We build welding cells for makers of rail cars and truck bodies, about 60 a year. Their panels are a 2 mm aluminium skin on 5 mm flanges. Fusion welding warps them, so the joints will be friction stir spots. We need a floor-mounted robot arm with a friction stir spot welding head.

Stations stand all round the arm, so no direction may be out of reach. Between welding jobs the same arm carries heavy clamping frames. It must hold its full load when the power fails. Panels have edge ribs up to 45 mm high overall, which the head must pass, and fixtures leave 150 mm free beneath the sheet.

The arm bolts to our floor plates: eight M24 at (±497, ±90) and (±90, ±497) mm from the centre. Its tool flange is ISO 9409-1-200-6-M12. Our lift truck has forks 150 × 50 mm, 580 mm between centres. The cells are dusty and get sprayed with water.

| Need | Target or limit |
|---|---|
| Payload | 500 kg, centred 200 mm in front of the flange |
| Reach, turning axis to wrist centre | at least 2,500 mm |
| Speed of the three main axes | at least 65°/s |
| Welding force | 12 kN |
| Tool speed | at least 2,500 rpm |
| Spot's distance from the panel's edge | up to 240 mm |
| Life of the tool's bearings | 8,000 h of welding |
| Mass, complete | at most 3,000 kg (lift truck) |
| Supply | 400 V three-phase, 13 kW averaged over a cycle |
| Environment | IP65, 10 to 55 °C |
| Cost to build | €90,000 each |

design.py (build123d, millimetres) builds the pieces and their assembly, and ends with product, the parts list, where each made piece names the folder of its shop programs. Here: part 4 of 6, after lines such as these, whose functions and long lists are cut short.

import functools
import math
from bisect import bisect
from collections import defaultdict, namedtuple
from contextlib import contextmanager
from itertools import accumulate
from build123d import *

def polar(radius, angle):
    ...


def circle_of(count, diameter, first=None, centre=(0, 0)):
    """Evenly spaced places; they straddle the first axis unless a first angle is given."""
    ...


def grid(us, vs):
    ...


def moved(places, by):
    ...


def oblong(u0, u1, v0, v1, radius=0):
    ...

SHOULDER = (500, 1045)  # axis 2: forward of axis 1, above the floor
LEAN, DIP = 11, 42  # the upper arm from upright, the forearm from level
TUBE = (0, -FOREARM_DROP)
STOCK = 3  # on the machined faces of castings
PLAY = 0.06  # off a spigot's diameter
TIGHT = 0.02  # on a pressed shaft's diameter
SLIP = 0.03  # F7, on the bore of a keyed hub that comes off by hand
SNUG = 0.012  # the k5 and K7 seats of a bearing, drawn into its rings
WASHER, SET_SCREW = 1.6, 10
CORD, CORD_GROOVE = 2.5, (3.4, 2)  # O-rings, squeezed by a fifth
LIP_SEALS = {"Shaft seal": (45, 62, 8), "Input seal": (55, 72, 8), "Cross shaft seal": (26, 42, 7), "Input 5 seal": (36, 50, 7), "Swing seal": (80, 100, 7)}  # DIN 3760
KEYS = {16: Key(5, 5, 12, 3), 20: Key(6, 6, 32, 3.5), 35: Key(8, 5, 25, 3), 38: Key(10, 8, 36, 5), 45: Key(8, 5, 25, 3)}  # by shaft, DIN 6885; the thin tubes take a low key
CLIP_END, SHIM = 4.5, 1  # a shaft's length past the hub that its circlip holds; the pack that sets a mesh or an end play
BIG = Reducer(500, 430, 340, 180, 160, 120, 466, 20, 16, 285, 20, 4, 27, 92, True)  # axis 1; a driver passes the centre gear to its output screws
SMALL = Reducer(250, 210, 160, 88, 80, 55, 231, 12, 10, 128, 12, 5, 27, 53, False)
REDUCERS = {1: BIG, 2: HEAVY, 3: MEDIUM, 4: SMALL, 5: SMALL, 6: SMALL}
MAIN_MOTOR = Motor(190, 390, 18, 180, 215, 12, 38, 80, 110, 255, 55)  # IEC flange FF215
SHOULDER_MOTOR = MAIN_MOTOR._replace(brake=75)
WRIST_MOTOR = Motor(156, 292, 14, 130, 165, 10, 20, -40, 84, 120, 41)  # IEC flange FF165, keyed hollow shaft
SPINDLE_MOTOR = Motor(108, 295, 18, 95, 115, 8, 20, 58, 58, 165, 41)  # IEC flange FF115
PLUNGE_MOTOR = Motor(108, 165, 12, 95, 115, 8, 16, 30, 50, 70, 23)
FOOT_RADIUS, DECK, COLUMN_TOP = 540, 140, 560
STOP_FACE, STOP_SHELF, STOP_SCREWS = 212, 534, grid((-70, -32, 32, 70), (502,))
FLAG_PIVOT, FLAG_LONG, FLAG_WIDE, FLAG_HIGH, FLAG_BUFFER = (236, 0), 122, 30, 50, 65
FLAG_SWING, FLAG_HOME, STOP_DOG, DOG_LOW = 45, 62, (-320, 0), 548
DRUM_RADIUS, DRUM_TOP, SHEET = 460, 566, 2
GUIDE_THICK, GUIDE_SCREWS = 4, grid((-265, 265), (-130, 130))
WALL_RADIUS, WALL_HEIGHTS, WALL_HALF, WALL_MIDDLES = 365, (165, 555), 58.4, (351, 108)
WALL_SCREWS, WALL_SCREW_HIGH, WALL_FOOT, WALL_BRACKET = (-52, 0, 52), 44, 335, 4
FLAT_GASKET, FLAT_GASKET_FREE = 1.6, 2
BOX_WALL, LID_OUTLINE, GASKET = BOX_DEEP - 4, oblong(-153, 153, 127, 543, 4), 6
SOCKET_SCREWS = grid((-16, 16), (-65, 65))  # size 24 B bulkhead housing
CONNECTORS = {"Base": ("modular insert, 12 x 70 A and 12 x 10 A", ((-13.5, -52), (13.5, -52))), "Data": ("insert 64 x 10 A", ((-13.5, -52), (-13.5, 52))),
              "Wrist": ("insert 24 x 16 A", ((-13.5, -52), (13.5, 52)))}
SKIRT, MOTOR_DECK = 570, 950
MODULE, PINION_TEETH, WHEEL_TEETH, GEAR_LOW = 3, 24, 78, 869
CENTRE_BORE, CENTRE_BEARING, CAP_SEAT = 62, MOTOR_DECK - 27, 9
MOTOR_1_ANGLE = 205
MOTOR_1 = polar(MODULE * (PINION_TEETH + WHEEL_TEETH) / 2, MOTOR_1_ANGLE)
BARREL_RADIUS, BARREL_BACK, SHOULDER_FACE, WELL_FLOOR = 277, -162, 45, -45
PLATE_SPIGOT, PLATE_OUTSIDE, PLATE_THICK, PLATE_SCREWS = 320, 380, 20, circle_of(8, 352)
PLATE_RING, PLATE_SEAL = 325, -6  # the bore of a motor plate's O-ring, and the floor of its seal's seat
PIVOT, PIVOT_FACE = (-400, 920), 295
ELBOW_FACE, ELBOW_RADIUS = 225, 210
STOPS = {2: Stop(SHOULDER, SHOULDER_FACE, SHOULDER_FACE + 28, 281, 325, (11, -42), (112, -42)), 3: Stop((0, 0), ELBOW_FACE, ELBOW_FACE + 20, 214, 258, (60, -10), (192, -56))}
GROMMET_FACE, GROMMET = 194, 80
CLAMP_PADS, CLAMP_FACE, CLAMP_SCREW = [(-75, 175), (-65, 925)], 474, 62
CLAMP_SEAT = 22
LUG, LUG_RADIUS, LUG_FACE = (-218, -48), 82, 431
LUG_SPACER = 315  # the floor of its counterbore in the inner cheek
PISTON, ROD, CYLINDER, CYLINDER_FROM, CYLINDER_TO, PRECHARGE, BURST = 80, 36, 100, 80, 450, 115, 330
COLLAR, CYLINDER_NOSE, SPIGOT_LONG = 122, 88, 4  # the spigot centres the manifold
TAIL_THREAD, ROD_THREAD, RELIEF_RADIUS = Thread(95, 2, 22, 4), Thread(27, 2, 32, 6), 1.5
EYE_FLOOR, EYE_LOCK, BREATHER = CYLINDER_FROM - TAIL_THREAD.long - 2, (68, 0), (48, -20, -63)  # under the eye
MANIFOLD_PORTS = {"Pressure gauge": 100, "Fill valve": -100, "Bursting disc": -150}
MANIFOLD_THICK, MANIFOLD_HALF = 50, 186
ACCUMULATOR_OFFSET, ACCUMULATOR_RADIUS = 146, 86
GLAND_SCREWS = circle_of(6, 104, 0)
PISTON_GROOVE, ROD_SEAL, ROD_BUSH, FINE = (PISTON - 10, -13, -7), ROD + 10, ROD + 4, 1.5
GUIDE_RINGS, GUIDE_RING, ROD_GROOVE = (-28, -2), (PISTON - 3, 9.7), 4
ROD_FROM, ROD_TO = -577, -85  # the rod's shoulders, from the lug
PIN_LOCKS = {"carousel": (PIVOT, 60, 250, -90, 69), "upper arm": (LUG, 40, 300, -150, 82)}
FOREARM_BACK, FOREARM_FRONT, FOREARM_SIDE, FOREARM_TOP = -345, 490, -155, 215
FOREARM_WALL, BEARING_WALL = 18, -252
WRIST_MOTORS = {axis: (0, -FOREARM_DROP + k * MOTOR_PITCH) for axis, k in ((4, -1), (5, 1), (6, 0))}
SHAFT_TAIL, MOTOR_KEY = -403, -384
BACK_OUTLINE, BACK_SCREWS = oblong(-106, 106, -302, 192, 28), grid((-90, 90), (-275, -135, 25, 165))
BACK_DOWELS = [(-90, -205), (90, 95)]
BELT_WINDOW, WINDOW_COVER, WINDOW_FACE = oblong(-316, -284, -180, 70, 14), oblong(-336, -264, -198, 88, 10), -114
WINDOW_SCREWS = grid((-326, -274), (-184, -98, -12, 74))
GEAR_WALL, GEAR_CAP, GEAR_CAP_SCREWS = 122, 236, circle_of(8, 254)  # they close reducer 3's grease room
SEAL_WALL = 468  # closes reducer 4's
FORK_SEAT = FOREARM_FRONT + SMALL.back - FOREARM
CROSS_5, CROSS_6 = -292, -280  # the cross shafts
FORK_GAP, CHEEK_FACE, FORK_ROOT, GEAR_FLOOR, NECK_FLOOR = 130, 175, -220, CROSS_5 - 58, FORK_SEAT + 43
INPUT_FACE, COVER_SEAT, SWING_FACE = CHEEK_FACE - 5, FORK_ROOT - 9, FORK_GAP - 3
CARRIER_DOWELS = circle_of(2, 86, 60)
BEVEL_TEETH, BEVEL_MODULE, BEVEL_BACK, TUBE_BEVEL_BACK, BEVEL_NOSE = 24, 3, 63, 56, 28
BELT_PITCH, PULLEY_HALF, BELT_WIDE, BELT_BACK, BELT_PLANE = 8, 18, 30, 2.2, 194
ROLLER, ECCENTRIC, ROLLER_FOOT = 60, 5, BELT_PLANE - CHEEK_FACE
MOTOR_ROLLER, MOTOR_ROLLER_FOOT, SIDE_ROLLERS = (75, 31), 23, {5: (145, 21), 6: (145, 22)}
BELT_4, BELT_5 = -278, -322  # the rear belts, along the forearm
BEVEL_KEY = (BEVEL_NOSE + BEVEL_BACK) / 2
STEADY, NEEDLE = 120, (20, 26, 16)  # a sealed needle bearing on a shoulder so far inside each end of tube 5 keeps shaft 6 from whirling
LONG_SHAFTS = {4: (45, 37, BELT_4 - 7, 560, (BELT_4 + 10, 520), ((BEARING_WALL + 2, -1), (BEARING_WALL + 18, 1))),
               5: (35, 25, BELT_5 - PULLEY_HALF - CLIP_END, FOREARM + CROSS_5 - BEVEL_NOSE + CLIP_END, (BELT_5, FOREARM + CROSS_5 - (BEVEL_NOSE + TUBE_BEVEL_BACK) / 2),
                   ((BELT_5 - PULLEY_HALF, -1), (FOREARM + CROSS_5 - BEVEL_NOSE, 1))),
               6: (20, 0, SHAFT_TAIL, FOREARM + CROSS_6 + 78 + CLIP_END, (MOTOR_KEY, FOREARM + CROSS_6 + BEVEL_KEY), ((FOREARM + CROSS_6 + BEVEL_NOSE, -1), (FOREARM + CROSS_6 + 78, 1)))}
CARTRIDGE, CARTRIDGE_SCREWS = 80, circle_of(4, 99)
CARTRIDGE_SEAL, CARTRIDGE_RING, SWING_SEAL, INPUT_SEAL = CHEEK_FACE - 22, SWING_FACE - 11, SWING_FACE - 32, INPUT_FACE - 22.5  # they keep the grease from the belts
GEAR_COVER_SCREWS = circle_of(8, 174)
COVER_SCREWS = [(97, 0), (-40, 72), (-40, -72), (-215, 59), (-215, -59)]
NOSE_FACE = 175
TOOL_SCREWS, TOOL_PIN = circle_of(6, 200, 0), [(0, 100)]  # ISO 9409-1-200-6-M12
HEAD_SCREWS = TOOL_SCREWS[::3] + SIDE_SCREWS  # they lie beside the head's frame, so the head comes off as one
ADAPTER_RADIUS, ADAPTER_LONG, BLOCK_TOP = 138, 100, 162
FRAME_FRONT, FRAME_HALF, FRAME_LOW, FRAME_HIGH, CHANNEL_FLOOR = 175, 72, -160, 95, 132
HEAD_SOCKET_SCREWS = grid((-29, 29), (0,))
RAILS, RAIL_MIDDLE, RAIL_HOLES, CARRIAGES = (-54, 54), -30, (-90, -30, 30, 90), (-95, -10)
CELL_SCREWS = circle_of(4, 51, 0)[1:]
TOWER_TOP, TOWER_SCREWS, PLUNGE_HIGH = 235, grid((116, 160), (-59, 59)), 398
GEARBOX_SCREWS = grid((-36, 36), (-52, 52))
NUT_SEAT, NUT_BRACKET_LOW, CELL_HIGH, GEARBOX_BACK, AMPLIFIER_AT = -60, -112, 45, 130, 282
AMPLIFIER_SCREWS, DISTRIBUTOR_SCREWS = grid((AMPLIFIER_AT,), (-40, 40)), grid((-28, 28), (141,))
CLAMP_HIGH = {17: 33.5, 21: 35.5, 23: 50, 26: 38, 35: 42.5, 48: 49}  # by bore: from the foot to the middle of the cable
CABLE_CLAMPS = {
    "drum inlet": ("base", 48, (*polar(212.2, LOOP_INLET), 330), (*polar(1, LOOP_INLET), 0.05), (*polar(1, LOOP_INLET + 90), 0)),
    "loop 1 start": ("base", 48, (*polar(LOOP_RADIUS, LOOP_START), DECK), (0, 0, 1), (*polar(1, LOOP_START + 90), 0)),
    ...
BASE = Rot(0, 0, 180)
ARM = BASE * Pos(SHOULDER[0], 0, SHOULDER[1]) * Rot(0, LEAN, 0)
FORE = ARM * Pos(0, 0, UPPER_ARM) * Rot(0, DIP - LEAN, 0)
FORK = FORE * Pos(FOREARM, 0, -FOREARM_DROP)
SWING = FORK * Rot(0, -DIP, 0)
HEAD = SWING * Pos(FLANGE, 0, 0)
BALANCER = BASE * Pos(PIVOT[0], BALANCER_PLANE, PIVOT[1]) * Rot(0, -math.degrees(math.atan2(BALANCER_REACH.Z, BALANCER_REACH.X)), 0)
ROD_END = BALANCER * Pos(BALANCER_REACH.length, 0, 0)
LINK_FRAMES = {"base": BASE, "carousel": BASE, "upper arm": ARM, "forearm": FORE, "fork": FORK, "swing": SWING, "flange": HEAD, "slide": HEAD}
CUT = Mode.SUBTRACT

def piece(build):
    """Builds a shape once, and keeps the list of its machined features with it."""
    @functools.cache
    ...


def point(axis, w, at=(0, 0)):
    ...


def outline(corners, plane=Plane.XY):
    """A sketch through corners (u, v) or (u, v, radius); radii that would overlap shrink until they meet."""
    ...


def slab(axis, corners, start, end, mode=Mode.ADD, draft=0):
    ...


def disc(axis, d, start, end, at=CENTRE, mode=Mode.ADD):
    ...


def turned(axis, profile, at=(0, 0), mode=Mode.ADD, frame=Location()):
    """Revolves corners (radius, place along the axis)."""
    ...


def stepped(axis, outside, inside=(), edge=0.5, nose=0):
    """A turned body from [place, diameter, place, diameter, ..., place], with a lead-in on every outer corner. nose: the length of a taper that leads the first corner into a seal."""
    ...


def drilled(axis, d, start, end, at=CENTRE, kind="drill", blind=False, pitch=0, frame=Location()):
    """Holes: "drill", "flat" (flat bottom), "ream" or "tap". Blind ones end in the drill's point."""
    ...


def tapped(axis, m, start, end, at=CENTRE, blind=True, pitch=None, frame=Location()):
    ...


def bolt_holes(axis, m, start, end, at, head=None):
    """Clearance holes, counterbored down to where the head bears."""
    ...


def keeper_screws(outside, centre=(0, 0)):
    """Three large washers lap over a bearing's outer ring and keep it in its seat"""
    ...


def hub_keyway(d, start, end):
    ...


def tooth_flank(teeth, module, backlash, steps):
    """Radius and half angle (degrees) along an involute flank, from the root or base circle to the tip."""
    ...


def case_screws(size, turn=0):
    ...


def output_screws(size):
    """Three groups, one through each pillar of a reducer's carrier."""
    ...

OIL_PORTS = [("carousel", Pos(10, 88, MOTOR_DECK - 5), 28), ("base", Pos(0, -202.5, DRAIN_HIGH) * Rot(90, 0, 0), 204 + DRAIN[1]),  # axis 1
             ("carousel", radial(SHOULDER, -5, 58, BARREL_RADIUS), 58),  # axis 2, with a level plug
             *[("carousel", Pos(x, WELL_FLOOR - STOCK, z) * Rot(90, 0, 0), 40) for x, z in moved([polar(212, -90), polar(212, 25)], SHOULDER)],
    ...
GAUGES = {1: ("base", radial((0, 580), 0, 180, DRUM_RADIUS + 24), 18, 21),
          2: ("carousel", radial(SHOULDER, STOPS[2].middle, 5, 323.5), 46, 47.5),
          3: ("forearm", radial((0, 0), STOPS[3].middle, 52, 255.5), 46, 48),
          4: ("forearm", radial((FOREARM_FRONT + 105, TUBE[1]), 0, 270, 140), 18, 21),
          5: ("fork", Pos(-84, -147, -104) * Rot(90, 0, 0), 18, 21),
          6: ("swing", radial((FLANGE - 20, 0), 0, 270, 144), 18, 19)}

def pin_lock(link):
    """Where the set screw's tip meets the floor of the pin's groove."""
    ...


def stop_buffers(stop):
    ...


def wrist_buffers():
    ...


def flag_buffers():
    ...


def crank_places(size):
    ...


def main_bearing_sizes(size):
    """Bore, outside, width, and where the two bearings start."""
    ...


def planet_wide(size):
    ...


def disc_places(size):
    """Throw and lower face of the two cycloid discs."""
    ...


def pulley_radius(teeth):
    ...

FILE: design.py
@piece
def make_belt(first, second, apart, roller=None):
    """Its teeth are left off"""
    with BuildPart() as belt:
        with BuildSketch():
            for thick, mode in ((BELT_BACK, Mode.ADD), (0, CUT)):
                wheels = [(Vector(0, 0), pulley_radius(first) + thick), (Vector(apart, 0), pulley_radius(second) + thick)]
                wheels += [(Vector(roller), thick - BELT_BACK - ROLLER / 2)] if roller else []
                spans = []
                for (a, ra), (b, rb) in zip(wheels, [*wheels[1:], wheels[0]]):
                    out = (b - a).normalized().rotate(Axis.Z, -math.degrees(math.acos((ra - rb) / (b - a).length)))
                    spans.append((a + out * ra, b + out * rb))
                with BuildLine():
                    for (start, end), (following, _) in zip(spans, [*spans[1:], spans[0]]):
                        Line(start, end)
                        TangentArc(end, following, tangent=end - start)
                make_face(mode=mode)
        extrude(amount=BELT_WIDE / 2, both=True)
    return belt.part


@piece
def make_roller_hub():
    """A key in its socket turns it about its screw, which then clamps it."""
    with BuildPart() as hub:
        stepped("z", [-ROLLER_FOOT, 36, -8, 44, 8, 36, 18])
        bolt_holes("z", 10, 18, -ROLLER_FOOT, [(ECCENTRIC, 0)], head=8)
        slab("z", circle_of(6, 6 / math.cos(math.pi / 6), centre=(-11, 0)), 10, 18, CUT)
    return hub.part


@piece
def make_motor_roller_hub():
    """A spanner from the side turns it about its bolt, which a second one then tightens."""
    with BuildPart() as hub:
        stepped("z", [-MOTOR_ROLLER_FOOT, 36, -8, 44, 8, 36, 17])
        slab("z", circle_of(6, 30 / math.cos(math.pi / 6)), 17, 24)
        bolt_holes("z", 10, 24, -MOTOR_ROLLER_FOOT, [(ECCENTRIC, 0)])
    return hub.part


@piece
def make_roller():
    with BuildPart() as roller:
        stepped("z", [-16, ROLLER, 16], [-16, 36 + PLAY, -8.03, 44 + PLAY, 8.03, 36 + PLAY, 16])
    return roller.part


@piece
def make_bevel_gear(bore, back):
    """A mitre gear with its apex at the origin; the teeth are those of its back cone's spur gear."""
    cone = BEVEL_TEETH * BEVEL_MODULE / 2 ** 0.5
    flank = tooth_flank(BEVEL_TEETH * 2 ** 0.5, BEVEL_MODULE, 0.2, 3)
    flank = [(cone - 1.6 * BEVEL_MODULE, flank[0][1]), *flank]
    tooth = [(u - cone, v) for u, v in [polar(r, -a) for r, a in flank] + [polar(r, a) for r, a in flank[::-1]]]
    slant = Vector(1, 0, 1).normalized()
    with BuildPart() as gear:
        turned("z", [((bore + SLIP) / 2, BEVEL_NOSE), (24, BEVEL_NOSE), (33.4, 38.7), (26, 46), (26, back), ((bore + SLIP) / 2, back)])
        one = loft([outline([(u * f, v * f) for u, v in tooth], Plane(slant * cone * f, (1, 0, -1), slant)) for f in (0.74, 0.995)], ruled=True, mode=Mode.PRIVATE)
        add([Rot(0, 0, 360 * k / BEVEL_TEETH) * one for k in range(BEVEL_TEETH)])
        hub_keyway(bore, BEVEL_NOSE - 2, back)
    return gear.part


@piece
def make_accumulator():
    with BuildPart() as vessel:
        turned("z", [(0, -13), (12, -13), (12, 0), (24, 0), (24, 34), (ACCUMULATOR_RADIUS, 40, 70), (ACCUMULATOR_RADIUS, 280, 66), (0, 280)])
        slab("z", circle_of(6, 50 / math.cos(math.pi / 6)), 4, 24)
        turned("z", [(0, -13), (6, -13), (6, 56), (70, 56, 52), (70, 265, 52), (0, 265)], mode=CUT)
    return vessel.part


@piece
def make_accumulator_pad():
    """As it lies squeezed between the cylinder and an accumulator."""
    with BuildPart() as pad:
        slab("z", oblong(-15, 15, 40, 70), -20, 20)
        disc("z", CYLINDER, -20, 20, mode=CUT)
        disc("z", 2 * ACCUMULATOR_RADIUS, -20, 20, [(0, ACCUMULATOR_OFFSET)], CUT)
    return pad.part


@piece
def make_breather():
    with BuildPart() as breather:
        slab("z", circle_of(6, 17 / math.cos(math.pi / 6)), 12, 19)
        stepped("z", [-9, 12, 0, 17, 26], [-9, 7, 20, 0, 26])
    return breather.part


@piece
def make_pressure_gauge():
    with BuildPart() as gauge:
        stepped("z", [-11, 12, 0, 18, 14, 50, 38])
    return gauge.part


@piece
def make_base_socket(name):
    with BuildPart() as socket:
        slab("z", oblong(-23, 23, -71, 71, 4), 0, 10)
        slab("z", oblong(-22, 22, -62, 62, 5), 10, 42)
        slab("z", oblong(-17, 17, -55, 55, 3), 0, 20, CUT)
        disc("z", 4.3, 30, 42, CONNECTORS[name][1], CUT)
        tapped("z", 4, 0, 10, SOCKET_SCREWS, blind=False)
    return socket.part


@piece
def make_base_plug(name):
    with BuildPart() as hood:
        slab("x", [(-60, 42), (60, 42), (60, 104, 10), (-60, 104, 10)], -22, 22)
        disc("y", 30, -88, -58, [(0, 80)])
        disc("z", 4, 31, 42, CONNECTORS[name][1])
        for hand in (-1, 1):
            slab("x", oblong(44, 60, 22, 60, 4), hand * 22, hand * 25)
        slab("z", oblong(-25, 25, 44, 88, 6), 50, 58)
        slab("z", oblong(-19, 19, 62, 82, 3), 50, 58, CUT)
    return hood.part


@piece
def make_hose_port():
    with BuildPart() as port:
        stepped("z", [-10, 64, 0, 82, 48], [-10, 54, 48], 1)
        disc("z", 10, 12, 48, circle_of(12, 88), CUT)
    return port.part


@piece
def make_rail():
    with BuildPart() as rail:
        side = [(0, 10), (8, 10), (10.5, 7.3), (12.5, 7.3), (15, 10), (17.5, 10)]
        slab("z", side + [(u, -v) for u, v in side[::-1]], -120, 120)
        drilled("x", 9.5, 17.5, 9, grid((0,), RAIL_HOLES))
        drilled("x", 6, 9, 0, grid((0,), RAIL_HOLES))
    return rail.part


@piece
def make_rail_carriage():
    with BuildPart() as carriage:
        slab("z", oblong(4.6, 30, -22, 22, 1), -38, 38)
        side = [(0, 10.04), (8, 10.04), (10.5, 7.34), (12.5, 7.34), (15, 10.04), (17.54, 10.04)]
        slab("z", side + [(u, -v) for u, v in side[::-1]], -38, 38, CUT)
        tapped("x", 5, 30, 23, grid((-16, 16), (-18, 18)))
    return carriage.part


@piece
def make_ball_screw():
    with BuildPart() as screw:
        stepped("z", [-100, 25, FRAME_HIGH, 20, 150, 16, 184])
    return screw.part


@piece
def make_ball_nut():
    """DIN 69051 form B."""
    with BuildPart() as nut:
        stepped("z", [-41, 40, 0, 62, 10], [-41, 25, 10])
        slab("z", oblong(-24, 24, -35, 35), -41, 10, Mode.INTERSECT)
        bolt_holes("z", 6, 10, 0, circle_of(4, 51) + circle_of(2, 51))
    return nut.part


@piece
def make_load_cell():
    """Each flange has threads of its own, so only the plunge force passes through the gauged waist."""
    with BuildPart() as cell:
        stepped("z", [0, 63, 18, 48, CELL_HIGH - 18, 63, CELL_HIGH], [0, 41, CELL_HIGH - 18, 40.1, CELL_HIGH])
        slab("z", oblong(29, 40, -20, 20), 0, CELL_HIGH, CUT)
        tapped("z", 6, CELL_HIGH, CELL_HIGH - 12, circle_of(4, 51))
        tapped("z", 6, 0, 12, CELL_SCREWS)
    return cell.part


@piece
def make_coupling():
    with BuildPart() as coupling:
        stepped("z", [-28, 40, 28], [-28, 16 - TIGHT, -4, 0, 4, 16 - TIGHT, 28])
    return coupling.part


@piece
def make_angle_gearbox():
    high = PLUNGE_HIGH - TOWER_TOP
    with BuildPart() as box:
        slab("z", oblong(-45, 45, -60, 60, 6), 0, 10)
        stepped("z", [-4, 60 - PLAY, 2])
        slab("z", oblong(-41, 41, -41, 41, 14), 10, 62)
        slab("z", oblong(-48, 42, -45, 45, 6), 62, high + 47)
        slab("x", oblong(-45, 45, high - 45, high + 45, 6), -95, -40)
        slab("x", oblong(-56, 56, high - 56, high + 56, 10), -GEARBOX_BACK, -92)
        disc("z", 30.06, -4, 100, mode=CUT)
        disc("z", 50, 19.9, 40.1, mode=CUT)
        disc("x", PLUNGE_MOTOR.spigot, -GEARBOX_BACK, 5 - GEARBOX_BACK, [(0, high)], CUT)
        disc("x", 32.06, -GEARBOX_BACK, 10, [(0, high)], CUT)
        disc("x", 50, 49.9 - GEARBOX_BACK, 70.1 - GEARBOX_BACK, [(0, high)], CUT)
        disc("z", 30.06, 100, high, mode=CUT)
        bolt_holes("z", 6, 10, 0, GEARBOX_SCREWS)
        tapped("x", PLUNGE_MOTOR.screw, -GEARBOX_BACK, 15 - GEARBOX_BACK, circle_of(4, PLUNGE_MOTOR.circle, centre=(0, high)))
    return box.part


@piece
def make_angle_gearbox_output():
    with BuildPart() as shaft:
        stepped("z", [192 - TOWER_TOP, 16, -6, 30, 20, 48, 40, 30, PLUNGE_HIGH - TOWER_TOP - 16.4])
    return shaft.part


@piece
def make_angle_gearbox_input():
    with BuildPart() as shaft:
        stepped("z", [6, 32, 50, 48, 70, 32, GEARBOX_BACK + 9.9], [6, PLUNGE_MOTOR.shaft + SLIP, 32, 0, GEARBOX_BACK + 9.9])
        hub_keyway(PLUNGE_MOTOR.shaft, 6, 32)
    return shaft.part


@piece
def make_force_amplifier():
    """Reads the load cell."""
    with BuildPart() as amplifier:
        slab("z", oblong(-36, 36, -48, 48, 6), 0, 10)
        slab("z", oblong(-34, 34, -32, 32, 8), 10, 74)
        bolt_holes("z", 6, 10, 0, moved(AMPLIFIER_SCREWS, (-AMPLIFIER_AT, 0)))
    return amplifier.part


@piece
def make_amplifier_hood():
    with BuildPart() as head:
        slab("z", oblong(-42, 34, -32, 32, 6), 74, 172)
        disc("z", 18, 172, 186, grid((-22, 14), (0,)))
    return head.part


@piece
def make_sensor_distributor():
    with BuildPart() as block:
        slab("x", oblong(-62, 62, 122, 160, 10), 0, 22)
        disc("x", 15, 22, 28, grid((-46, -9, 9, 46), (141,)))
        disc("x", 11, 16, 28, grid((-46, -9, 9, 46), (141,)), CUT)
        bolt_holes("x", 5, 22, 0, DISTRIBUTOR_SCREWS, head=13)
    return block.part


@piece
def make_head_socket():
    with BuildPart() as socket:
        slab("z", oblong(-36, 36, -14, 14, 6), 0, 10)
        slab("z", oblong(-22, 22, -47, 47, 5), 0, 62)
        slab("z", oblong(-23, 23, -49, 49, 6), 62, 68)
        bolt_holes("z", 5, 10, 0, HEAD_SOCKET_SCREWS)
    return socket.part


@piece
def make_cable_grommet(bore, wall, squeeze=0.4):
    """The holes for the single cables are drawn as one bore"""
    with BuildPart() as grommet:
        stepped("z", [-wall, GROMMET + squeeze, 0, GROMMET + 20, 8], [-wall, bore, 8], 2)
    return grommet.part


@piece
def make_seam_sealer():
    """Fills a corner of the connector box."""
    with BuildPart() as bead:
        slab("z", [(-1, -1), (2 * SHEET, -1), (2 * SHEET, 2 * SHEET, 2 * SHEET), (-1, 2 * SHEET)], 0, BOX_WALL)
        slab("z", oblong(-1, 0, -1, 0), 0, SHEET, CUT)
    return bead.part


@piece
def make_lid_gasket():
    with BuildPart() as gasket:
        slab("z", LID_OUTLINE, -GASKET, 0)
        slab("z", oblong(-144, 144, 136, 534), -GASKET, 0, CUT)
    return gasket.part


@piece
def make_wall_bracket():
    face = WALL_RADIUS - SHEET - 0.31  # its edges touch the curved wall
    back = face - WALL_BRACKET
    with BuildPart() as bracket:
        slab("y", [(face - 40, 0), (face, 0, 8), (face, 55), (back, 55), (back, WALL_BRACKET, 4), (face - 40, WALL_BRACKET)], -15, 15)
        bolt_holes("z", 10, 0, WALL_BRACKET, [(WALL_FOOT, 0)])
        tapped("x", 6, face, back, [(0, WALL_SCREW_HIGH)], blind=False)
    return bracket.part


@piece
def make_cable_clamp(bore):
    """A ring on a post with an M10 stud; the cable runs along x."""
    with BuildPart() as clamp:
        stepped("z", [-12, 10, 0, 20, CLAMP_HIGH[bore]])
        disc("x", bore + 12, -12, 12, [(0, CLAMP_HIGH[bore])])
        disc("x", bore, -12, 12, [(0, CLAMP_HIGH[bore])], CUT)
    return clamp.part


# ================================================================ assembly
PLACES, BODIES, JOINS, BENCHES, BOUGHT = defaultdict(list), defaultdict(list), [], [[]], {}
BEARINGS = {"6204": (20, 47, 14), "6006": (30, 55, 13), "6009": (45, 75, 16), "6016": (80, 125, 22), "6206": (30, 62, 16), "6208": (40, 80, 18),
            "7204": (20, 47, 14), "7307": (35, 80, 21), "NUP204": (20, 47, 14), "NNF5012": (60, 95, 46), "NNF5008": (40, 68, 38), "61907": (35, 55, 10)}
BEARING_KINDS = {"6": "sealed ball bearing", "7": "angular contact ball bearing", "73": "angular contact ball bearing, of a matched set of three in tandem and one opposed,", "NU": "roller bearing", "NN": "sealed and greased double-row roller bearing"}
MOTORS = {"Main motor": (MAIN_MOTOR, "AC servo motor 400 V 8 kW at 3000 rpm, 60 N m at stall and 32 A, peak 140 N m at 75 A, up to 3500 rpm, with shaft seal, resolver and holding brake 24 V 72 N m"),
          "Shoulder motor": (SHOULDER_MOTOR, "AC servo motor 400 V 8 kW at 3000 rpm, 60 N m at stall and 32 A, peak 140 N m at 75 A, up to 3500 rpm, with shaft seal, resolver and holding brake 24 V 120 N m"),
          "Wrist motor": (WRIST_MOTOR, "AC servo motor 400 V 4 kW, 16 N m at stall and 10 A, peak 40 N m at 25 A, up to 3600 rpm, with resolver and holding brake 24 V 30 N m"),
          "Spindle motor": (SPINDLE_MOTOR, "AC servo motor 400 V 3.7 kW, 16 N m at 8 A, up to 3000 rpm, with resolver and holding brake 24 V 9 N m"),
          "Plunge motor": (PLUNGE_MOTOR, "AC servo motor 400 V 1 kW, 2.4 N m at 3 A, up to 5000 rpm, with resolver and holding brake 24 V 4 N m")}
AXIS_MOTORS = {1: ("Main motor", 1), 2: ("Shoulder motor", 1), 3: ("Main motor", 2), 4: ("Wrist motor", 1), 5: ("Wrist motor", 2), 6: ("Wrist motor", 3)}
ORANGE, RED, DARK, GREY, PALE = "#f29100 paint", "#c4161c paint", "#43464a paint", "#85898e paint", "#d8d8de paint"


def on(frame, way, w, at=(0, 0), turn=0):
    """A place on a face of a link, with its z pointing the given way."""
    sign, axis = (-1 if way[0] == "-" else 1), way[-1]
    side = point(axis, 0, (-sign if axis == "y" else sign, 0))
    return frame * Plane(point(axis, w, at), side, point(axis, sign)).location * Rot(0, 0, turn)


def way_of(place, x=0, y=0, z=0):
    return [round(v, 6) for v in (place * Pos(x, y, z)).position - place.position]


def spot(place, *at):
    return [round(v, 4) for v in (place * Pos(*at or (0, 0, 0))).position]


def coming(place, travel, axis="z"):
    return {"from": way_of(place, **{axis: math.copysign(1, travel)}), "travel": abs(travel)} if travel else {}


def copy_of(name, link, place):
    PLACES[name].append(place)
    BODIES[link].append(f"{name}-{len(PLACES[name])}")
    return BODIES[link][-1]


def put(name, link, places, travel=0, axis="z", press=None, **step):
    """One step: the copies come from so far along their own axis."""
    places = places if isinstance(places, list) else [places]
    copies = [copy_of(name, link, place) for place in places]
    BENCHES[-1].append({"put": copies, **coming(places[0], travel, axis), **step})
    JOINS.extend([c, press, "press"] for c in copies if press)
    return copies[0]


def put_unit(parts, place, travel):
    BENCHES[-1].append({"put": [copy_of(name, link, place * at) for name, link, at in parts], **coming(place, travel)})
    return BENCHES[-1][-1]["put"]


@contextmanager
def bench(name, place, travel=0, axis="z", **step):
    """What is put inside is built aside, and then fitted as one."""
    BENCHES.append([])
    yield
    steps = BENCHES.pop()
    BENCHES[-1] += [{"group": name, "steps": steps}, {"put": ["@" + name], **coming(place, travel, axis), **step}]


def screws(m, length, link, frame, way, w, at, travel=0, button=False, **path):
    """Cap screws are class 12.9. Every thread is put together with medium thread lock."""
    name = f"{'Button screw' if button else 'Screw'} M{m}x{length}"
    BOUGHT[name] = {"bought": f"{'ISO7380' if button else 'ISO4762'} M{m}x{length}", "finish": "blackened steel"}
    put(name, link, [on(frame, way, w, p) for p in at], 0 if path else travel or length + 2, **path)


def set_screw(m, link, tip, travel):
    name = f"Set screw M{m}x{SET_SCREW}"
    BOUGHT[name] = {"bought": f"ISO4026 M{m}x{SET_SCREW}", "finish": "blackened steel"}
    put(name, link, tip * Pos(0, 0, SET_SCREW), travel)


def circlip(link, shaft, d, face, side, **way):
    """It lies on that side of the face that it holds."""
    put(f"Circlip {d}", link, shaft * Pos(0, 0, face) * Rot(90 - 90 * side, 0, 0), **(way or {"travel": 6}))


def keepers(link, frame, way, w, outside, centre=(0, 0)):
    at = keeper_screws(outside, centre)
    put("Large washer M6", link, [on(frame, way, w, p) for p in at], 10)
    screws(6, 16, link, frame, way, w + (-WASHER if way[0] == "-" else WASHER), at, button=True)


def dowels(link, frame, way, w, at, host):
    """A round and a diamond pin, pressed 14 deep."""
    first, second = (on(frame, way, w, p) * Pos(0, 0, -14) for p in at)
    for name, place in (("Dowel 8x24", first), ("Diamond pin", second)):
        put(name, link, Plane(place.position, second.position - first.position, way_of(place, z=1)).location, 20, press=host)


def carrier_pin(link, place, host):
    """The pilot centres the link on its reducer, and a diamond pin clocks it."""
    pin = on(place, "-z", 12, CARRIER_DOWELS[0])
    put("Carrier diamond pin", link, Plane(pin.position, way_of(place, *CARRIER_DOWELS[0]), way_of(pin, z=1)).location, 20, press=host)


def spindle_pulley(link, place, travel):
    """A key drives it, and a set screw keeps it on."""
    put("Spindle pulley", link, place, travel)
    set_screw(6, link, on(place, "y", 10), 36)


def tension_roller(axis, place):
    put_unit([("Roller hub", "fork", Pos()), ("Roller", f"roller {axis}", Pos())], place, 45)
    screws(10, 45, "fork", place, "z", 8, [(ECCENTRIC, 0)])


def motor_belt_roller(axis, belt):
    place = belt * Pos(*MOTOR_ROLLER) * Rot(180, 0, 0)
    put_unit([("Motor roller hub", "forearm", Pos()), ("Motor roller", f"motor roller {axis}", Pos())], place, 45)
    put("Bolt M10x65", "forearm", place * Pos(ECCENTRIC, 0, 24), 67)


def bearing(size, place, travel, inner, shaft, outer, housing):
    bore, outside, wide = BEARINGS[size]
    sold_as = f"BEARING {size}" if size == "6204" else f"{BEARING_KINDS.get(size[:2]) or BEARING_KINDS[size[0]]} {size}, {bore} x {outside} x {wide}"
    names = [f"Bearing {size} {ring} ring" for ring in ("inner", "outer")]
    BOUGHT.update({name: {"bought": sold_as, "material": "bearing steel", "finish": "bright steel"} for name in names})
    rings = put_unit([(names[0], inner, Pos()), (names[1], outer, Pos())], place, travel)
    JOINS.extend([ring, other, "press"] for ring, other in zip(rings, (shaft, housing)) if other)


@piece
def make_bearing_ring(size, ring):
    """The row of balls or rollers is a ridge on the inner ring"""
    bore, outside, wide = BEARINGS[size]
    low, high = (round(bore + share * (outside - bore), 1) + (0.06 if ring == "outer" else 0) for share in (0.32, 0.7))
    land = wide / 4 - (0.03 if ring == "outer" else 0)
    race = [0, low, land, high, wide - land, low, wide] if size != "6204" else [0, 28.6 if ring == "inner" else 29.2, wide]
    with BuildPart() as part:
        stepped("z", *((race, [0, bore - SNUG, wide]) if ring == "inner" else ([0, outside + SNUG, wide], race)), 0.3)
    return part.part


def key(link, shaft, d, z, out=0):
    place = shaft * Pos(d / 2 - KEYS[d].sunk, 0, z)
    put("Key" if d == 20 else "Low key", link, place, **({"path": [way_of(place, x=4), way_of(place, z=out)]} if out else coming(place, 6, "x")))


def sealed_reducer(axis, place, case, output, drive, turn, case_turn=0):
    """An O-ring closes the case's joint. The flange sealant under carriers, motors, plates and covers is left off"""
    size, name = REDUCERS[axis], f"Reducer {axis}" if axis < 4 else "Wrist reducer"
    parts = [("input", drive, Rot(0, 0, turn)), ("case", case, Rot(0, 0, case_turn)), ("carrier", output, Pos()), ("seal", case, Pos(0, 0, -round(0.16 * size.length)))]
    parts += [("main bearing", case, Pos(0, 0, z)) for z in main_bearing_sizes(size)[3]]
    parts += [("disc", output, Pos(throw, 0, z)) for throw, z in disc_places(size)]
    parts += [("crank", output, Pos(*at)) for at in crank_places(size)]
    copies = put_unit([(f"{name} {part}", link, at) for part, link, at in parts], place, 0)
    put(f"O-ring {size.body}", case, place * Pos(0, 0, CORD_GROOVE[1] / 2 - size.back), -26)
    return copies[0]


def reducer(axis, place, travel, case, output, drive, turn=0, case_turn=0):
    with bench(f"reducer {axis}", place, travel):
        return sealed_reducer(axis, place, case, output, drive, turn, case_turn)


def motor(name, place, travel, link, rotor, turn=0):
    size = MOTORS[name][0]
    parts = [("rotor", rotor, Rot(0, 0, turn)), ("housing", link, Pos()), ("stator", link, Pos(0, 0, -24 - size.stack)),
             ("brake", link, Pos(0, 0, 32 - size.length)), ("resolver", link, Pos(0, 0, 8 - size.length))]
    return put_unit([(f"{name} {part}", on_link, at) for part, on_link, at in parts], place, travel)[0]


def motor_screws(name, place, link, length):
    size = MOTORS[name][0]
    screws(size.screw, length, link, place, "-z", -size.lug, circle_of(4, size.circle), size.length)

def cable_clamps(*links):
    for link, bore, foot, stands, runs in CABLE_CLAMPS.values():
        if link in links:
            put(f"Cable clamp {bore}", link, LINK_FRAMES[link] * Plane(foot, runs, stands).location, 16)


def cartridge(link, place, turn=0):
    """A cross shaft with its bearings and bevel gear, turned half a tooth."""
    turned_on = place * Rot(0, 0, turn + 180 / BEVEL_TEETH)
    with bench(link, place, 170):
        housing = put("Bearing cartridge", "fork", place)
        shaft = f"Cross shaft-{len(PLACES['Bearing cartridge'])}"
        bearing("6204", place * Pos(0, 0, 64), -20, link, shaft, "fork", housing)
        put("O-ring 76", "fork", place * Pos(0, 0, CARTRIDGE_RING), -60)
        put("Cross shaft", link, turned_on, 160)
        put("Cross shaft seal", "fork", place * Pos(0, 0, CARTRIDGE_SEAL), 70, press=housing)
        bearing("6204", place * Pos(0, 0, CHEEK_FACE - 14), 60, link, shaft, "fork", housing)
        put("Shim pack", link, place * Pos(0, 0, BEVEL_BACK), -45)
        key(link, turned_on, 20, BEVEL_KEY)
        put("Bevel gear", link, turned_on, -45)
        circlip(link, turned_on, 20, BEVEL_NOSE, -1)
        put("Shim pack", link, place * Pos(0, 0, CHEEK_FACE), 45)
    screws(8, 20, "fork", place, "z", CHEEK_FACE - 8, CARTRIDGE_SCREWS)
    return turned_on


def build_main_axes():
    put("Base", "base", BASE)
    put("Loop guide", "base", BASE * Pos(0, 0, DECK), 450)
    put("Large washer M6", "base", [on(BASE, "z", DECK + GUIDE_THICK, at) for at in GUIDE_SCREWS], 10)
    screws(6, 16, "base", BASE, "z", DECK + GUIDE_THICK + WASHER, GUIDE_SCREWS, button=True)
    for middle in WALL_MIDDLES:
        wall_brackets(middle, WALL_SCREWS, DECK + GUIDE_THICK, 20, [way_of(BASE, z=450)])
    cable_clamps("base")
    place = on(BASE, "-z", COLUMN_TOP)
    with bench("reducer 1", place, -30):  # the input shaft stands on an anvil while gear and bearing are pressed on; the cap then closes that way
        shaft = sealed_reducer(1, place, "carousel", "base", "input 1", 180 - MOTOR_1_ANGLE)
        put("Centre gear", "input 1", on(BASE, "z", GEAR_LOW + 2, turn=MOTOR_1_ANGLE), 80, press=shaft)
        bearing("6206", on(BASE, "z", CENTRE_BEARING), 40, "input 1", shaft, "carousel", None)
        put("Sealing cap", "base", place * Pos(0, 0, -CAP_SEAT), 20, press="Reducer 1 carrier-1")
    screws(20, 200, "base", place, "-z", planet_wide(BIG) + 1 - BIG.length, output_screws(BIG))
    put("Carousel", "carousel", BASE, 400)
    for hand in (-1, 1):
        screws(16, 60, "carousel", place, "z", -BIG.front, [at for at in case_screws(BIG) if hand * at[1] > 0], path=[way_of(place, z=200), way_of(place, y=hand * 600)])
    put("Stop dog", "carousel", on(BASE, "z", DOG_LOW, STOP_DOG), press="Carousel-1", path=[way_of(BASE, z=-110), way_of(BASE, y=650)])
    with bench("trailing stop", BASE, path=[way_of(BASE, x=8), way_of(BASE, z=-60), way_of(BASE, x=300)]):
        put("Stop bracket", "base", BASE)
        for buffer in flag_buffers():
            put("Flag buffer", "base", BASE * buffer, 22)
        put("Stop flag", "stop flag", on(BASE, "z", STOP_SHELF, FLAG_PIVOT), 50)
        put("Shoulder screw", "base", on(BASE, "z", STOP_SHELF, FLAG_PIVOT), 70)
    screws(16, 60, "base", BASE, "x", STOP_FACE + 32, STOP_SCREWS)
    put("Sealing cap", "carousel", on(BASE, "z", MOTOR_DECK - CAP_SEAT), 20, press="Carousel-1")
    place, turn = on(BASE, "-z", MOTOR_DECK, MOTOR_1), MOTOR_1_ANGLE + 180 / PINION_TEETH
    with bench("motor 1", place, -100):
        motor("Main motor", place, 0, "carousel", "rotor 1", 180 - turn)
        put("Pinion", "rotor 1", on(BASE, "z", GEAR_LOW, MOTOR_1, turn), -80)
        put("Large washer M12", "rotor 1", on(BASE, "-z", GEAR_LOW, MOTOR_1), 10)
        screws(12, 30, "rotor 1", BASE, "-z", GEAR_LOW - 4, [MOTOR_1])
    motor_screws("Main motor", place, "carousel", 35)
    for axis, frame, at, face, side, link, name, moving, lengths in (
            (2, BASE, SHOULDER, SHOULDER_FACE, WELL_FLOOR, "carousel", "Upper arm", ARM, (60, 220)),
            (3, FORE, (0, 0), ELBOW_FACE, FOREARM_SIDE, "forearm", "Forearm", FORE, (55, 200))):
        size = REDUCERS[axis]
        place = on(frame, "y", face + size.back, at, LEAN if axis == 2 else LEAN - DIP)
        if axis == 2:
            reducer(axis, place, 40, link, "upper arm", "rotor 2", -LEAN)
            screws(size.screw, lengths[0], link, place, "z", -size.front, case_screws(size))
            put(name, "upper arm", moving, 200, "y")
        else:
            with bench("elbow", place, -160):
                put(name, link, moving)
                reducer(axis, place, 420, link, "upper arm", "rotor 3", DIP - LEAN)
                screws(size.screw, lengths[0], link, place, "z", -size.front, case_screws(size))
        screws(size.out_screw, lengths[1], "upper arm", place, "-z", planet_wide(size) + 1 - size.length, output_screws(size), 560)
        if axis == 3:
            cap = on(frame, "-y", GEAR_WALL)
            with bench("gear cap", cap, 320):
                put("Input seal", link, cap * Pos(0, 0, 1), 12, press=put("Gear cap", link, cap))
            screws(6, 20, link, frame, "-y", GEAR_WALL - 10, GEAR_CAP_SCREWS, 300)
        plate, drive = on(frame, "-y", side, at), AXIS_MOTORS[axis][0]
        with bench(f"motor plate {axis}", plate, 240):
            host = put("Motor plate", link, plate)
            put(f"O-ring {PLATE_RING}", link, plate * Pos(0, 0, CORD_GROOVE[1] / 2), -15)
        screws(10, 35, link, frame, "-y", side - PLATE_THICK, moved(PLATE_SCREWS, at), 240)
        if axis == 2:  # the oil stays in when the motor is pulled
            put("Input seal", link, plate * Pos(0, 0, PLATE_SEAL), 240, press=host)
        place = on(frame, "y", side - PLATE_THICK, at)
        motor(drive, place, -280, link, f"rotor {axis}")
        motor_screws(drive, place, link, 35)
        for buffer in stop_buffers(STOPS[axis]):
            put("Stop buffer", link, frame * buffer, 18)
    for x, z in CLAMP_PADS:
        put("Hose clamp", "upper arm", ARM * Pos(x, CLAMP_FACE, z), 20, "y")
        holes = grid((x - CLAMP_SCREW, x + CLAMP_SCREW), (z,))
        put("Washer M8", "upper arm", [on(ARM, "y", CLAMP_FACE + CLAMP_SEAT, at) for at in holes], 70)
        screws(8, 35, "upper arm", ARM, "y", CLAMP_FACE + CLAMP_SEAT + WASHER, holes)


def build_counterbalance():
    tube, rod = on(BALANCER, "x", 0), on(ROD_END, "x", 0)
    mouth = tube * Pos(0, 0, CYLINDER_TO)
    put("Lug spacer", "upper arm", on(ARM, "y", LUG_SPACER, LUG), 130)
    with bench("counterbalance", BALANCER, path=[way_of(BALANCER, y=6), way_of(BALANCER, x=-150), way_of(BALANCER, y=400)]):
        put("Cylinder", "cylinder", tube)
        put("Cylinder eye", "cylinder", BALANCER, -30, "x")  # screwed home, and turned back into line with the next pair of gland screws
        put("Brass-tipped set screw", "cylinder", on(BALANCER, "-z", -TAIL_THREAD.d / 2 - SET_SCREW, EYE_LOCK), 25)
        put("Breather", "cylinder", on(BALANCER, "-z", BREATHER[2], BREATHER), 15)
        with bench("piston", rod, 420):
            put("Piston rod", "rod", rod)
            put("O-ring 32", "rod", rod * Pos(0, 0, ROD_FROM + ROD_GROOVE + CORD_GROOVE[0] / 2), -45)
            put("Piston", "rod", rod * Pos(0, 0, ROD_FROM), -50)
            put("Piston seal", "rod", rod * Pos(0, 0, ROD_FROM + PISTON_GROOVE[1] + 0.5), -30)
            put("Guide ring", "rod", [rod * Pos(0, 0, ROD_FROM + z) for z in GUIDE_RINGS], in_place="wound")
        put("O-ring 83", "cylinder", mouth * Pos(0, 0, SPIGOT_LONG + CORD_GROOVE[1] / 2), 220)
        put("Manifold", "cylinder", mouth, 220)
        put("Rod seal", "cylinder", mouth * Pos(0, 0, 41), 180)
        gland = mouth * Pos(0, 0, MANIFOLD_THICK)
        with bench("gland", gland, 180):
            put("Guide bush", "cylinder", gland * Pos(0, 0, 5), 35, press=put("Gland", "cylinder", gland))
            put("Wiper", "cylinder", gland * Pos(0, 0, 27), 12, press="Gland-1")
        screws(10, 80, "cylinder", mouth, "z", MANIFOLD_THICK + 12, GLAND_SCREWS)
        put("Rod eye", "rod", ROD_END, 40, "x")
        for turn in (0, 180):
            JOINS.append([put("Accumulator pad", "cylinder", on(mouth, "z", -170, turn=turn), 20, "y"), "Cylinder-1", "glue"])
        put("Accumulator", "cylinder", [on(mouth, "-z", 0, (0, hand * ACCUMULATOR_OFFSET)) for hand in (-1, 1)], 20)
        for way, hand in (("y", 1), ("-y", -1)):
            put("Gallery plug", "cylinder", on(mouth, way, hand * MANIFOLD_HALF, (0, MANIFOLD_THICK / 2)), 20)
        for name, y in MANIFOLD_PORTS.items():
            put(name, "cylinder", on(mouth, "-x", -36, (y, MANIFOLD_THICK / 2)), 20)
        bearing("NNF5012", on(BALANCER, "y", -23), 80, "carousel", "Pivot pin-1", "cylinder", "Cylinder eye-1")
        put("Pivot spacer", "carousel", on(BASE, "y", PIVOT_FACE, PIVOT), -40)
        bearing("NNF5008", on(ROD_END, "y", -19), 50, "upper arm", "Lug pin-1", "rod", "Rod eye-1")
    put("Pivot pin", "carousel", on(BASE, "y", 0, PIVOT), 210, press="Carousel-1")
    put("Eye cap", "cylinder", on(BALANCER, "y", 43), 20, press="Cylinder eye-1")
    put("Lug pin", "upper arm", on(ARM, "y", 0, LUG), 170, press="Upper arm-1")
    for link in PIN_LOCKS:
        set_screw(8, link, LINK_FRAMES[link] * pin_lock(link), 68)


def build_wrist():
    line = on(FORE, "x", 0, TUBE)
    *_, keys, clips = LONG_SHAFTS[4]
    with bench("tube 4", line, -920):
        tube = put("Drive tube 4", "tube 4", line)
        circlip("tube 4", line, 45, *clips[1], travel=-60)
        bearing("6009", line * Pos(0, 0, BEARING_WALL + 2), -60, "tube 4", tube, "forearm", "Forearm-1")
        circlip("tube 4", line, 45, *clips[0], travel=40)
        key("tube 4", line, 45, keys[0])
    keepers("forearm", FORE, "-x", BEARING_WALL + 2, 75, TUBE)
    outer = put("Tube 4 pulley", "tube 4", line * Pos(0, 0, BELT_4) * Rot(180, 0, 0), 100)
    put("Shaft seal", "forearm", line * Pos(0, 0, SEAL_WALL - 10), 110, press="Forearm-1")
    key("tube 4", line, 45, keys[1])
    place = on(FORK, "x", FORK_SEAT)
    reducer(4, place, 90, "forearm", "fork", "tube 4")
    put("Wrist housing", "forearm", place * Pos(0, 0, -SMALL.back), 100)
    screws(10, 60, "forearm", place, "z", 15 - SMALL.front, case_screws(SMALL))
    with bench("fork", place, 80):
        put("Fork", "fork", FORK)
        for buffer in wrist_buffers():
            put("Wrist buffer", "fork", FORK * buffer, 14)
        bearing("61907", on(FORK, "x", GEAR_FLOOR - 16), -110, "tube 5", "Drive tube 5-1", "fork", "Fork-1")
        put("Bearing sleeve", "fork", place, -100)
        carrier_pin("fork", place, "Fork-1")
    screws(12, 60, "fork", FORK, "x", NECK_FLOOR - STOCK, output_screws(SMALL), 260)
    _, _, start, end, keys, clips = LONG_SHAFTS[5]
    with bench("tube 5", line, -1080):
        tube = put("Drive tube 5", "tube 5", line)
        for way, shoulder in (("-z", start + STEADY), ("z", end - STEADY)):
            put("Needle bearing", "tube 5", on(line, way, shoulder), STEADY + 5, press=tube)
        bearing("61907", line * Pos(0, 0, BELT_4 - PULLEY_HALF), -65, "tube 5", tube, "tube 4", outer)
        put("Spacer 35", "tube 5", line * Pos(0, 0, BELT_5 + PULLEY_HALF), -55)
        key("tube 5", line, 35, keys[0])
    put("Spacer 35", "tube 5", on(FORK, "-x", CROSS_5 - TUBE_BEVEL_BACK), -150)
    key("tube 5", line, 35, keys[1], 140)
    put("Tube bevel gear", "tube 5", on(FORK, "x", CROSS_5) * Rot(180, 0, 0), -150)
    circlip("tube 5", line, 35, *clips[1])
    cross = {5: cartridge("cross shaft 5", on(FORK, "-y", 0, (CROSS_5, 0))), 6: cartridge("cross shaft 6", on(FORK, "y", 0, (CROSS_6, 0)))}
    *_, keys, clips = LONG_SHAFTS[6]
    with bench("shaft 6", line, 1240):
        shaft = put("Drive shaft 6", "rotor 6", line)
        circlip("rotor 6", line, 20, *clips[0], travel=-60)
        key("rotor 6", line, 20, keys[1])
        put("Bevel gear", "rotor 6", on(FORK, "x", CROSS_6), 60)
        put("Shim pack", "rotor 6", on(FORK, "x", CROSS_6 + BEVEL_BACK), 22)
        bearing("6204", on(FORK, "x", CROSS_6 + BEVEL_BACK + SHIM), 22, "rotor 6", shaft, "fork", "Gear cover-1")
        circlip("rotor 6", line, 20, *clips[1])
    put("Gear cover", "fork", on(FORK, "x", COVER_SEAT), 40)
    screws(6, 16, "fork", FORK, "x", COVER_SEAT + 6, GEAR_COVER_SCREWS)
    key("rotor 6", line, 20, keys[0])
    for axis, plane, flip in ((4, BELT_4, 0), (5, BELT_5, 180)):
        place, link = on(FORE, "x", 0, WRIST_MOTORS[axis]), f"rotor {axis}"
        with bench(f"pulley shaft {axis}", place, -130):
            shaft = put("Pulley shaft", link, place)
            bearing("NUP204", place * Pos(0, 0, BEARING_WALL + 2), 22, link, shaft, "forearm", "Forearm-1")
            circlip(link, place, 20, BEARING_WALL + 16, 1)
            key(link, place, 20, (BELT_4 + BELT_5) / 2)
        keepers("forearm", FORE, "-x", BEARING_WALL + 2, 47, WRIST_MOTORS[axis])
        # A slack belt goes over the pulley whose flange lies behind it; the other pulley then slides into the loop.
        belt = on(FORE, "-x" if flip else "x", plane, WRIST_MOTORS[axis], 90 - flip)
        steps = [("Motor belt", "forearm", belt), ("Motor pulley", link, place * Pos(0, 0, plane) * Rot(flip, 0, 0))]
        for name, on_link, at in steps if axis == 4 else [*steps[::-1], ("Tube 5 pulley", "tube 5", line * Pos(0, 0, plane))]:
            put(name, on_link, at, path=[way_of(FORE, x=-150)])
        circlip(link, place, 20, BELT_5 - PULLEY_HALF, -1, travel=70)
        key(link, place, 20, MOTOR_KEY)
    motor_belt_roller(4, PLACES["Motor belt"][0])  # both rollers stay slack until the motors carry the pulley shafts
    circlip("tube 5", line, 35, BELT_5 - PULLEY_HALF, -1)
    dowels("forearm", FORE, "-x", FOREARM_BACK, BACK_DOWELS, "Forearm-1")
    with bench("back plate", FORE, -70, "x"):  # belt 5 is held aside through the window
        put("Back plate", "forearm", FORE * Pos(FOREARM_BACK, 0, 0))
        motor_belt_roller(5, PLACES["Motor belt"][1])
    screws(10, 35, "forearm", FORE, "-x", FOREARM_BACK - PLATE_THICK, BACK_SCREWS)
    for axis, at in WRIST_MOTORS.items():
        place = on(FORE, "x", FOREARM_BACK - PLATE_THICK, at, 180)
        motor("Wrist motor", place, -50, "forearm", f"rotor {axis}", 180)
        motor_screws("Wrist motor", place, "forearm", 30)
    put("Window gasket", "forearm", on(FORE, "-y", WINDOW_FACE + (FLAT_GASKET_FREE - FLAT_GASKET) / 2), 10)
    put("Window cover", "forearm", on(FORE, "-y", WINDOW_FACE - FLAT_GASKET), 10)
    screws(6, 16, "forearm", FORE, "-y", WINDOW_FACE - FLAT_GASKET - 3, WINDOW_SCREWS, button=True)
    with bench("swing housing", FORK, 280, "x"):
        housing = put("Swing housing", "swing", SWING)
        put("Swing seal", "swing", on(SWING, "y", SWING_SEAL), 40, press=housing)
        bearing("6016", on(SWING, "y", SWING_FACE - 22), 30, "fork", None, "swing", housing)  # floats on the third cartridge
        keepers("swing", SWING, "y", SWING_FACE, 125)
        place = on(SWING, "x", 0)
        with bench("input 6", place, 170):
            shaft = put("Input shaft 6", "input 6", place)
            bearing("6208", place * Pos(0, 0, 123), -120, "input 6", shaft, "swing", housing)
            key("input 6", place, 20, BEVEL_KEY)
            key("input 6", place, 45, 205)
        keepers("swing", SWING, "x", 141, 80)
        put("Bevel gear", "input 6", place, path=[way_of(SWING, x=-42), way_of(SWING, y=-200)])
        circlip("input 6", place, 20, BEVEL_NOSE, -1)
        place = on(FORK, "-y", -FORK_GAP)
        reducer(5, place, 110, "swing", "fork", "input 5", case_turn=DIP)
        screws(10, 45, "swing", place, "z", -SMALL.front, case_screws(SMALL, DIP))
    transfer = cartridge("transfer shaft", on(FORK, "y", 0), -DIP)
    first, second = (on(place, "-z", 35, at) for at in CARRIER_DOWELS)
    for name, pin in (("Pull dowel", first), ("Large diamond pin", second)):
        put(name, "fork", Plane(pin.position, second.position - first.position, way_of(pin, z=1)).location, -65, press="Fork-1")
    screws(12, 50, "fork", place, "z", 30, output_screws(SMALL))
    place = on(FORK, "-y", 0)
    with bench("input 5", place, 140):
        shaft = put("Input shaft 5", "input 5", place)
        key("input 5", place, 45, 80)
        put("Input 5 seal", "fork", place * Pos(0, 0, INPUT_SEAL), 75, press="Fork-1")
        put("Support ring", "fork", place * Pos(0, 0, INPUT_SEAL + LIP_SEALS["Input 5 seal"][2]), 70)  # through it the bearing pushes the seal home
        bearing("6006", place * Pos(0, 0, INPUT_FACE - 13), 60, "input 5", shaft, "fork", "Fork-1")
    keepers("fork", FORK, "-y", -INPUT_FACE, 55)
    for axis, way, hand, driven in ((5, "-y", -1, ("input 5", place, 180)), (6, "y", 1, ("transfer shaft", transfer, 180))):
        belt = on(FORK, way, hand * BELT_PLANE, turn=90 - 90 * hand)
        for link, shaft, flip in ((f"cross shaft {axis}", cross[axis], 0), driven):
            key(link, shaft, 20, BELT_PLANE)
            if flip:
                put(f"Wrist belt {axis}", "fork", belt, 45)
            put("Pulley", link, shaft * Pos(0, 0, BELT_PLANE) * Rot(flip, 0, 0), -45 if flip else 45)
            circlip(link, shaft, 20, BELT_PLANE + PULLEY_HALF, 1)
        tension_roller(axis, belt * Pos(*SIDE_ROLLERS[axis]))
        put("Side cover", "fork", on(FORK, way, hand * CHEEK_FACE, turn=90 + 90 * hand), 50)
        screws(6, 30, "fork", FORK, way, hand * (CHEEK_FACE + 20), COVER_SCREWS)
    place = on(SWING, "x", NOSE_FACE + SMALL.back)
    reducer(6, place, 100, "swing", "flange", "input 6")
    put("Flange ring", "swing", on(SWING, "x", NOSE_FACE), 70)
    screws(10, 60, "swing", place, "z", 15 - SMALL.front, case_screws(SMALL))
    with bench("tool flange", place, 50):
        carrier_pin("flange", place, put("Tool flange", "flange", on(HEAD, "x", 0)))
    screws(12, 35, "flange", HEAD, "x", -21, output_screws(SMALL))
    for link, place, _ in OIL_PORTS:
        put("Oil plug", link, LINK_FRAMES[link] * place, 20)
    for link, place, pin, _ in GAUGES.values():
        put(f"Zeroing cartridge {pin}", link, LINK_FRAMES[link] * place, pin + 2)


def fit_head():
    put("Dowel 12x24", "flange", on(HEAD, "x", -13, TOOL_PIN[0]), 20, press="Tool flange-1")
    with bench("head", HEAD, 30, "x"):
        build_head()
    screws(12, 100, "flange", HEAD, "x", ADAPTER_LONG - 20, HEAD_SCREWS)
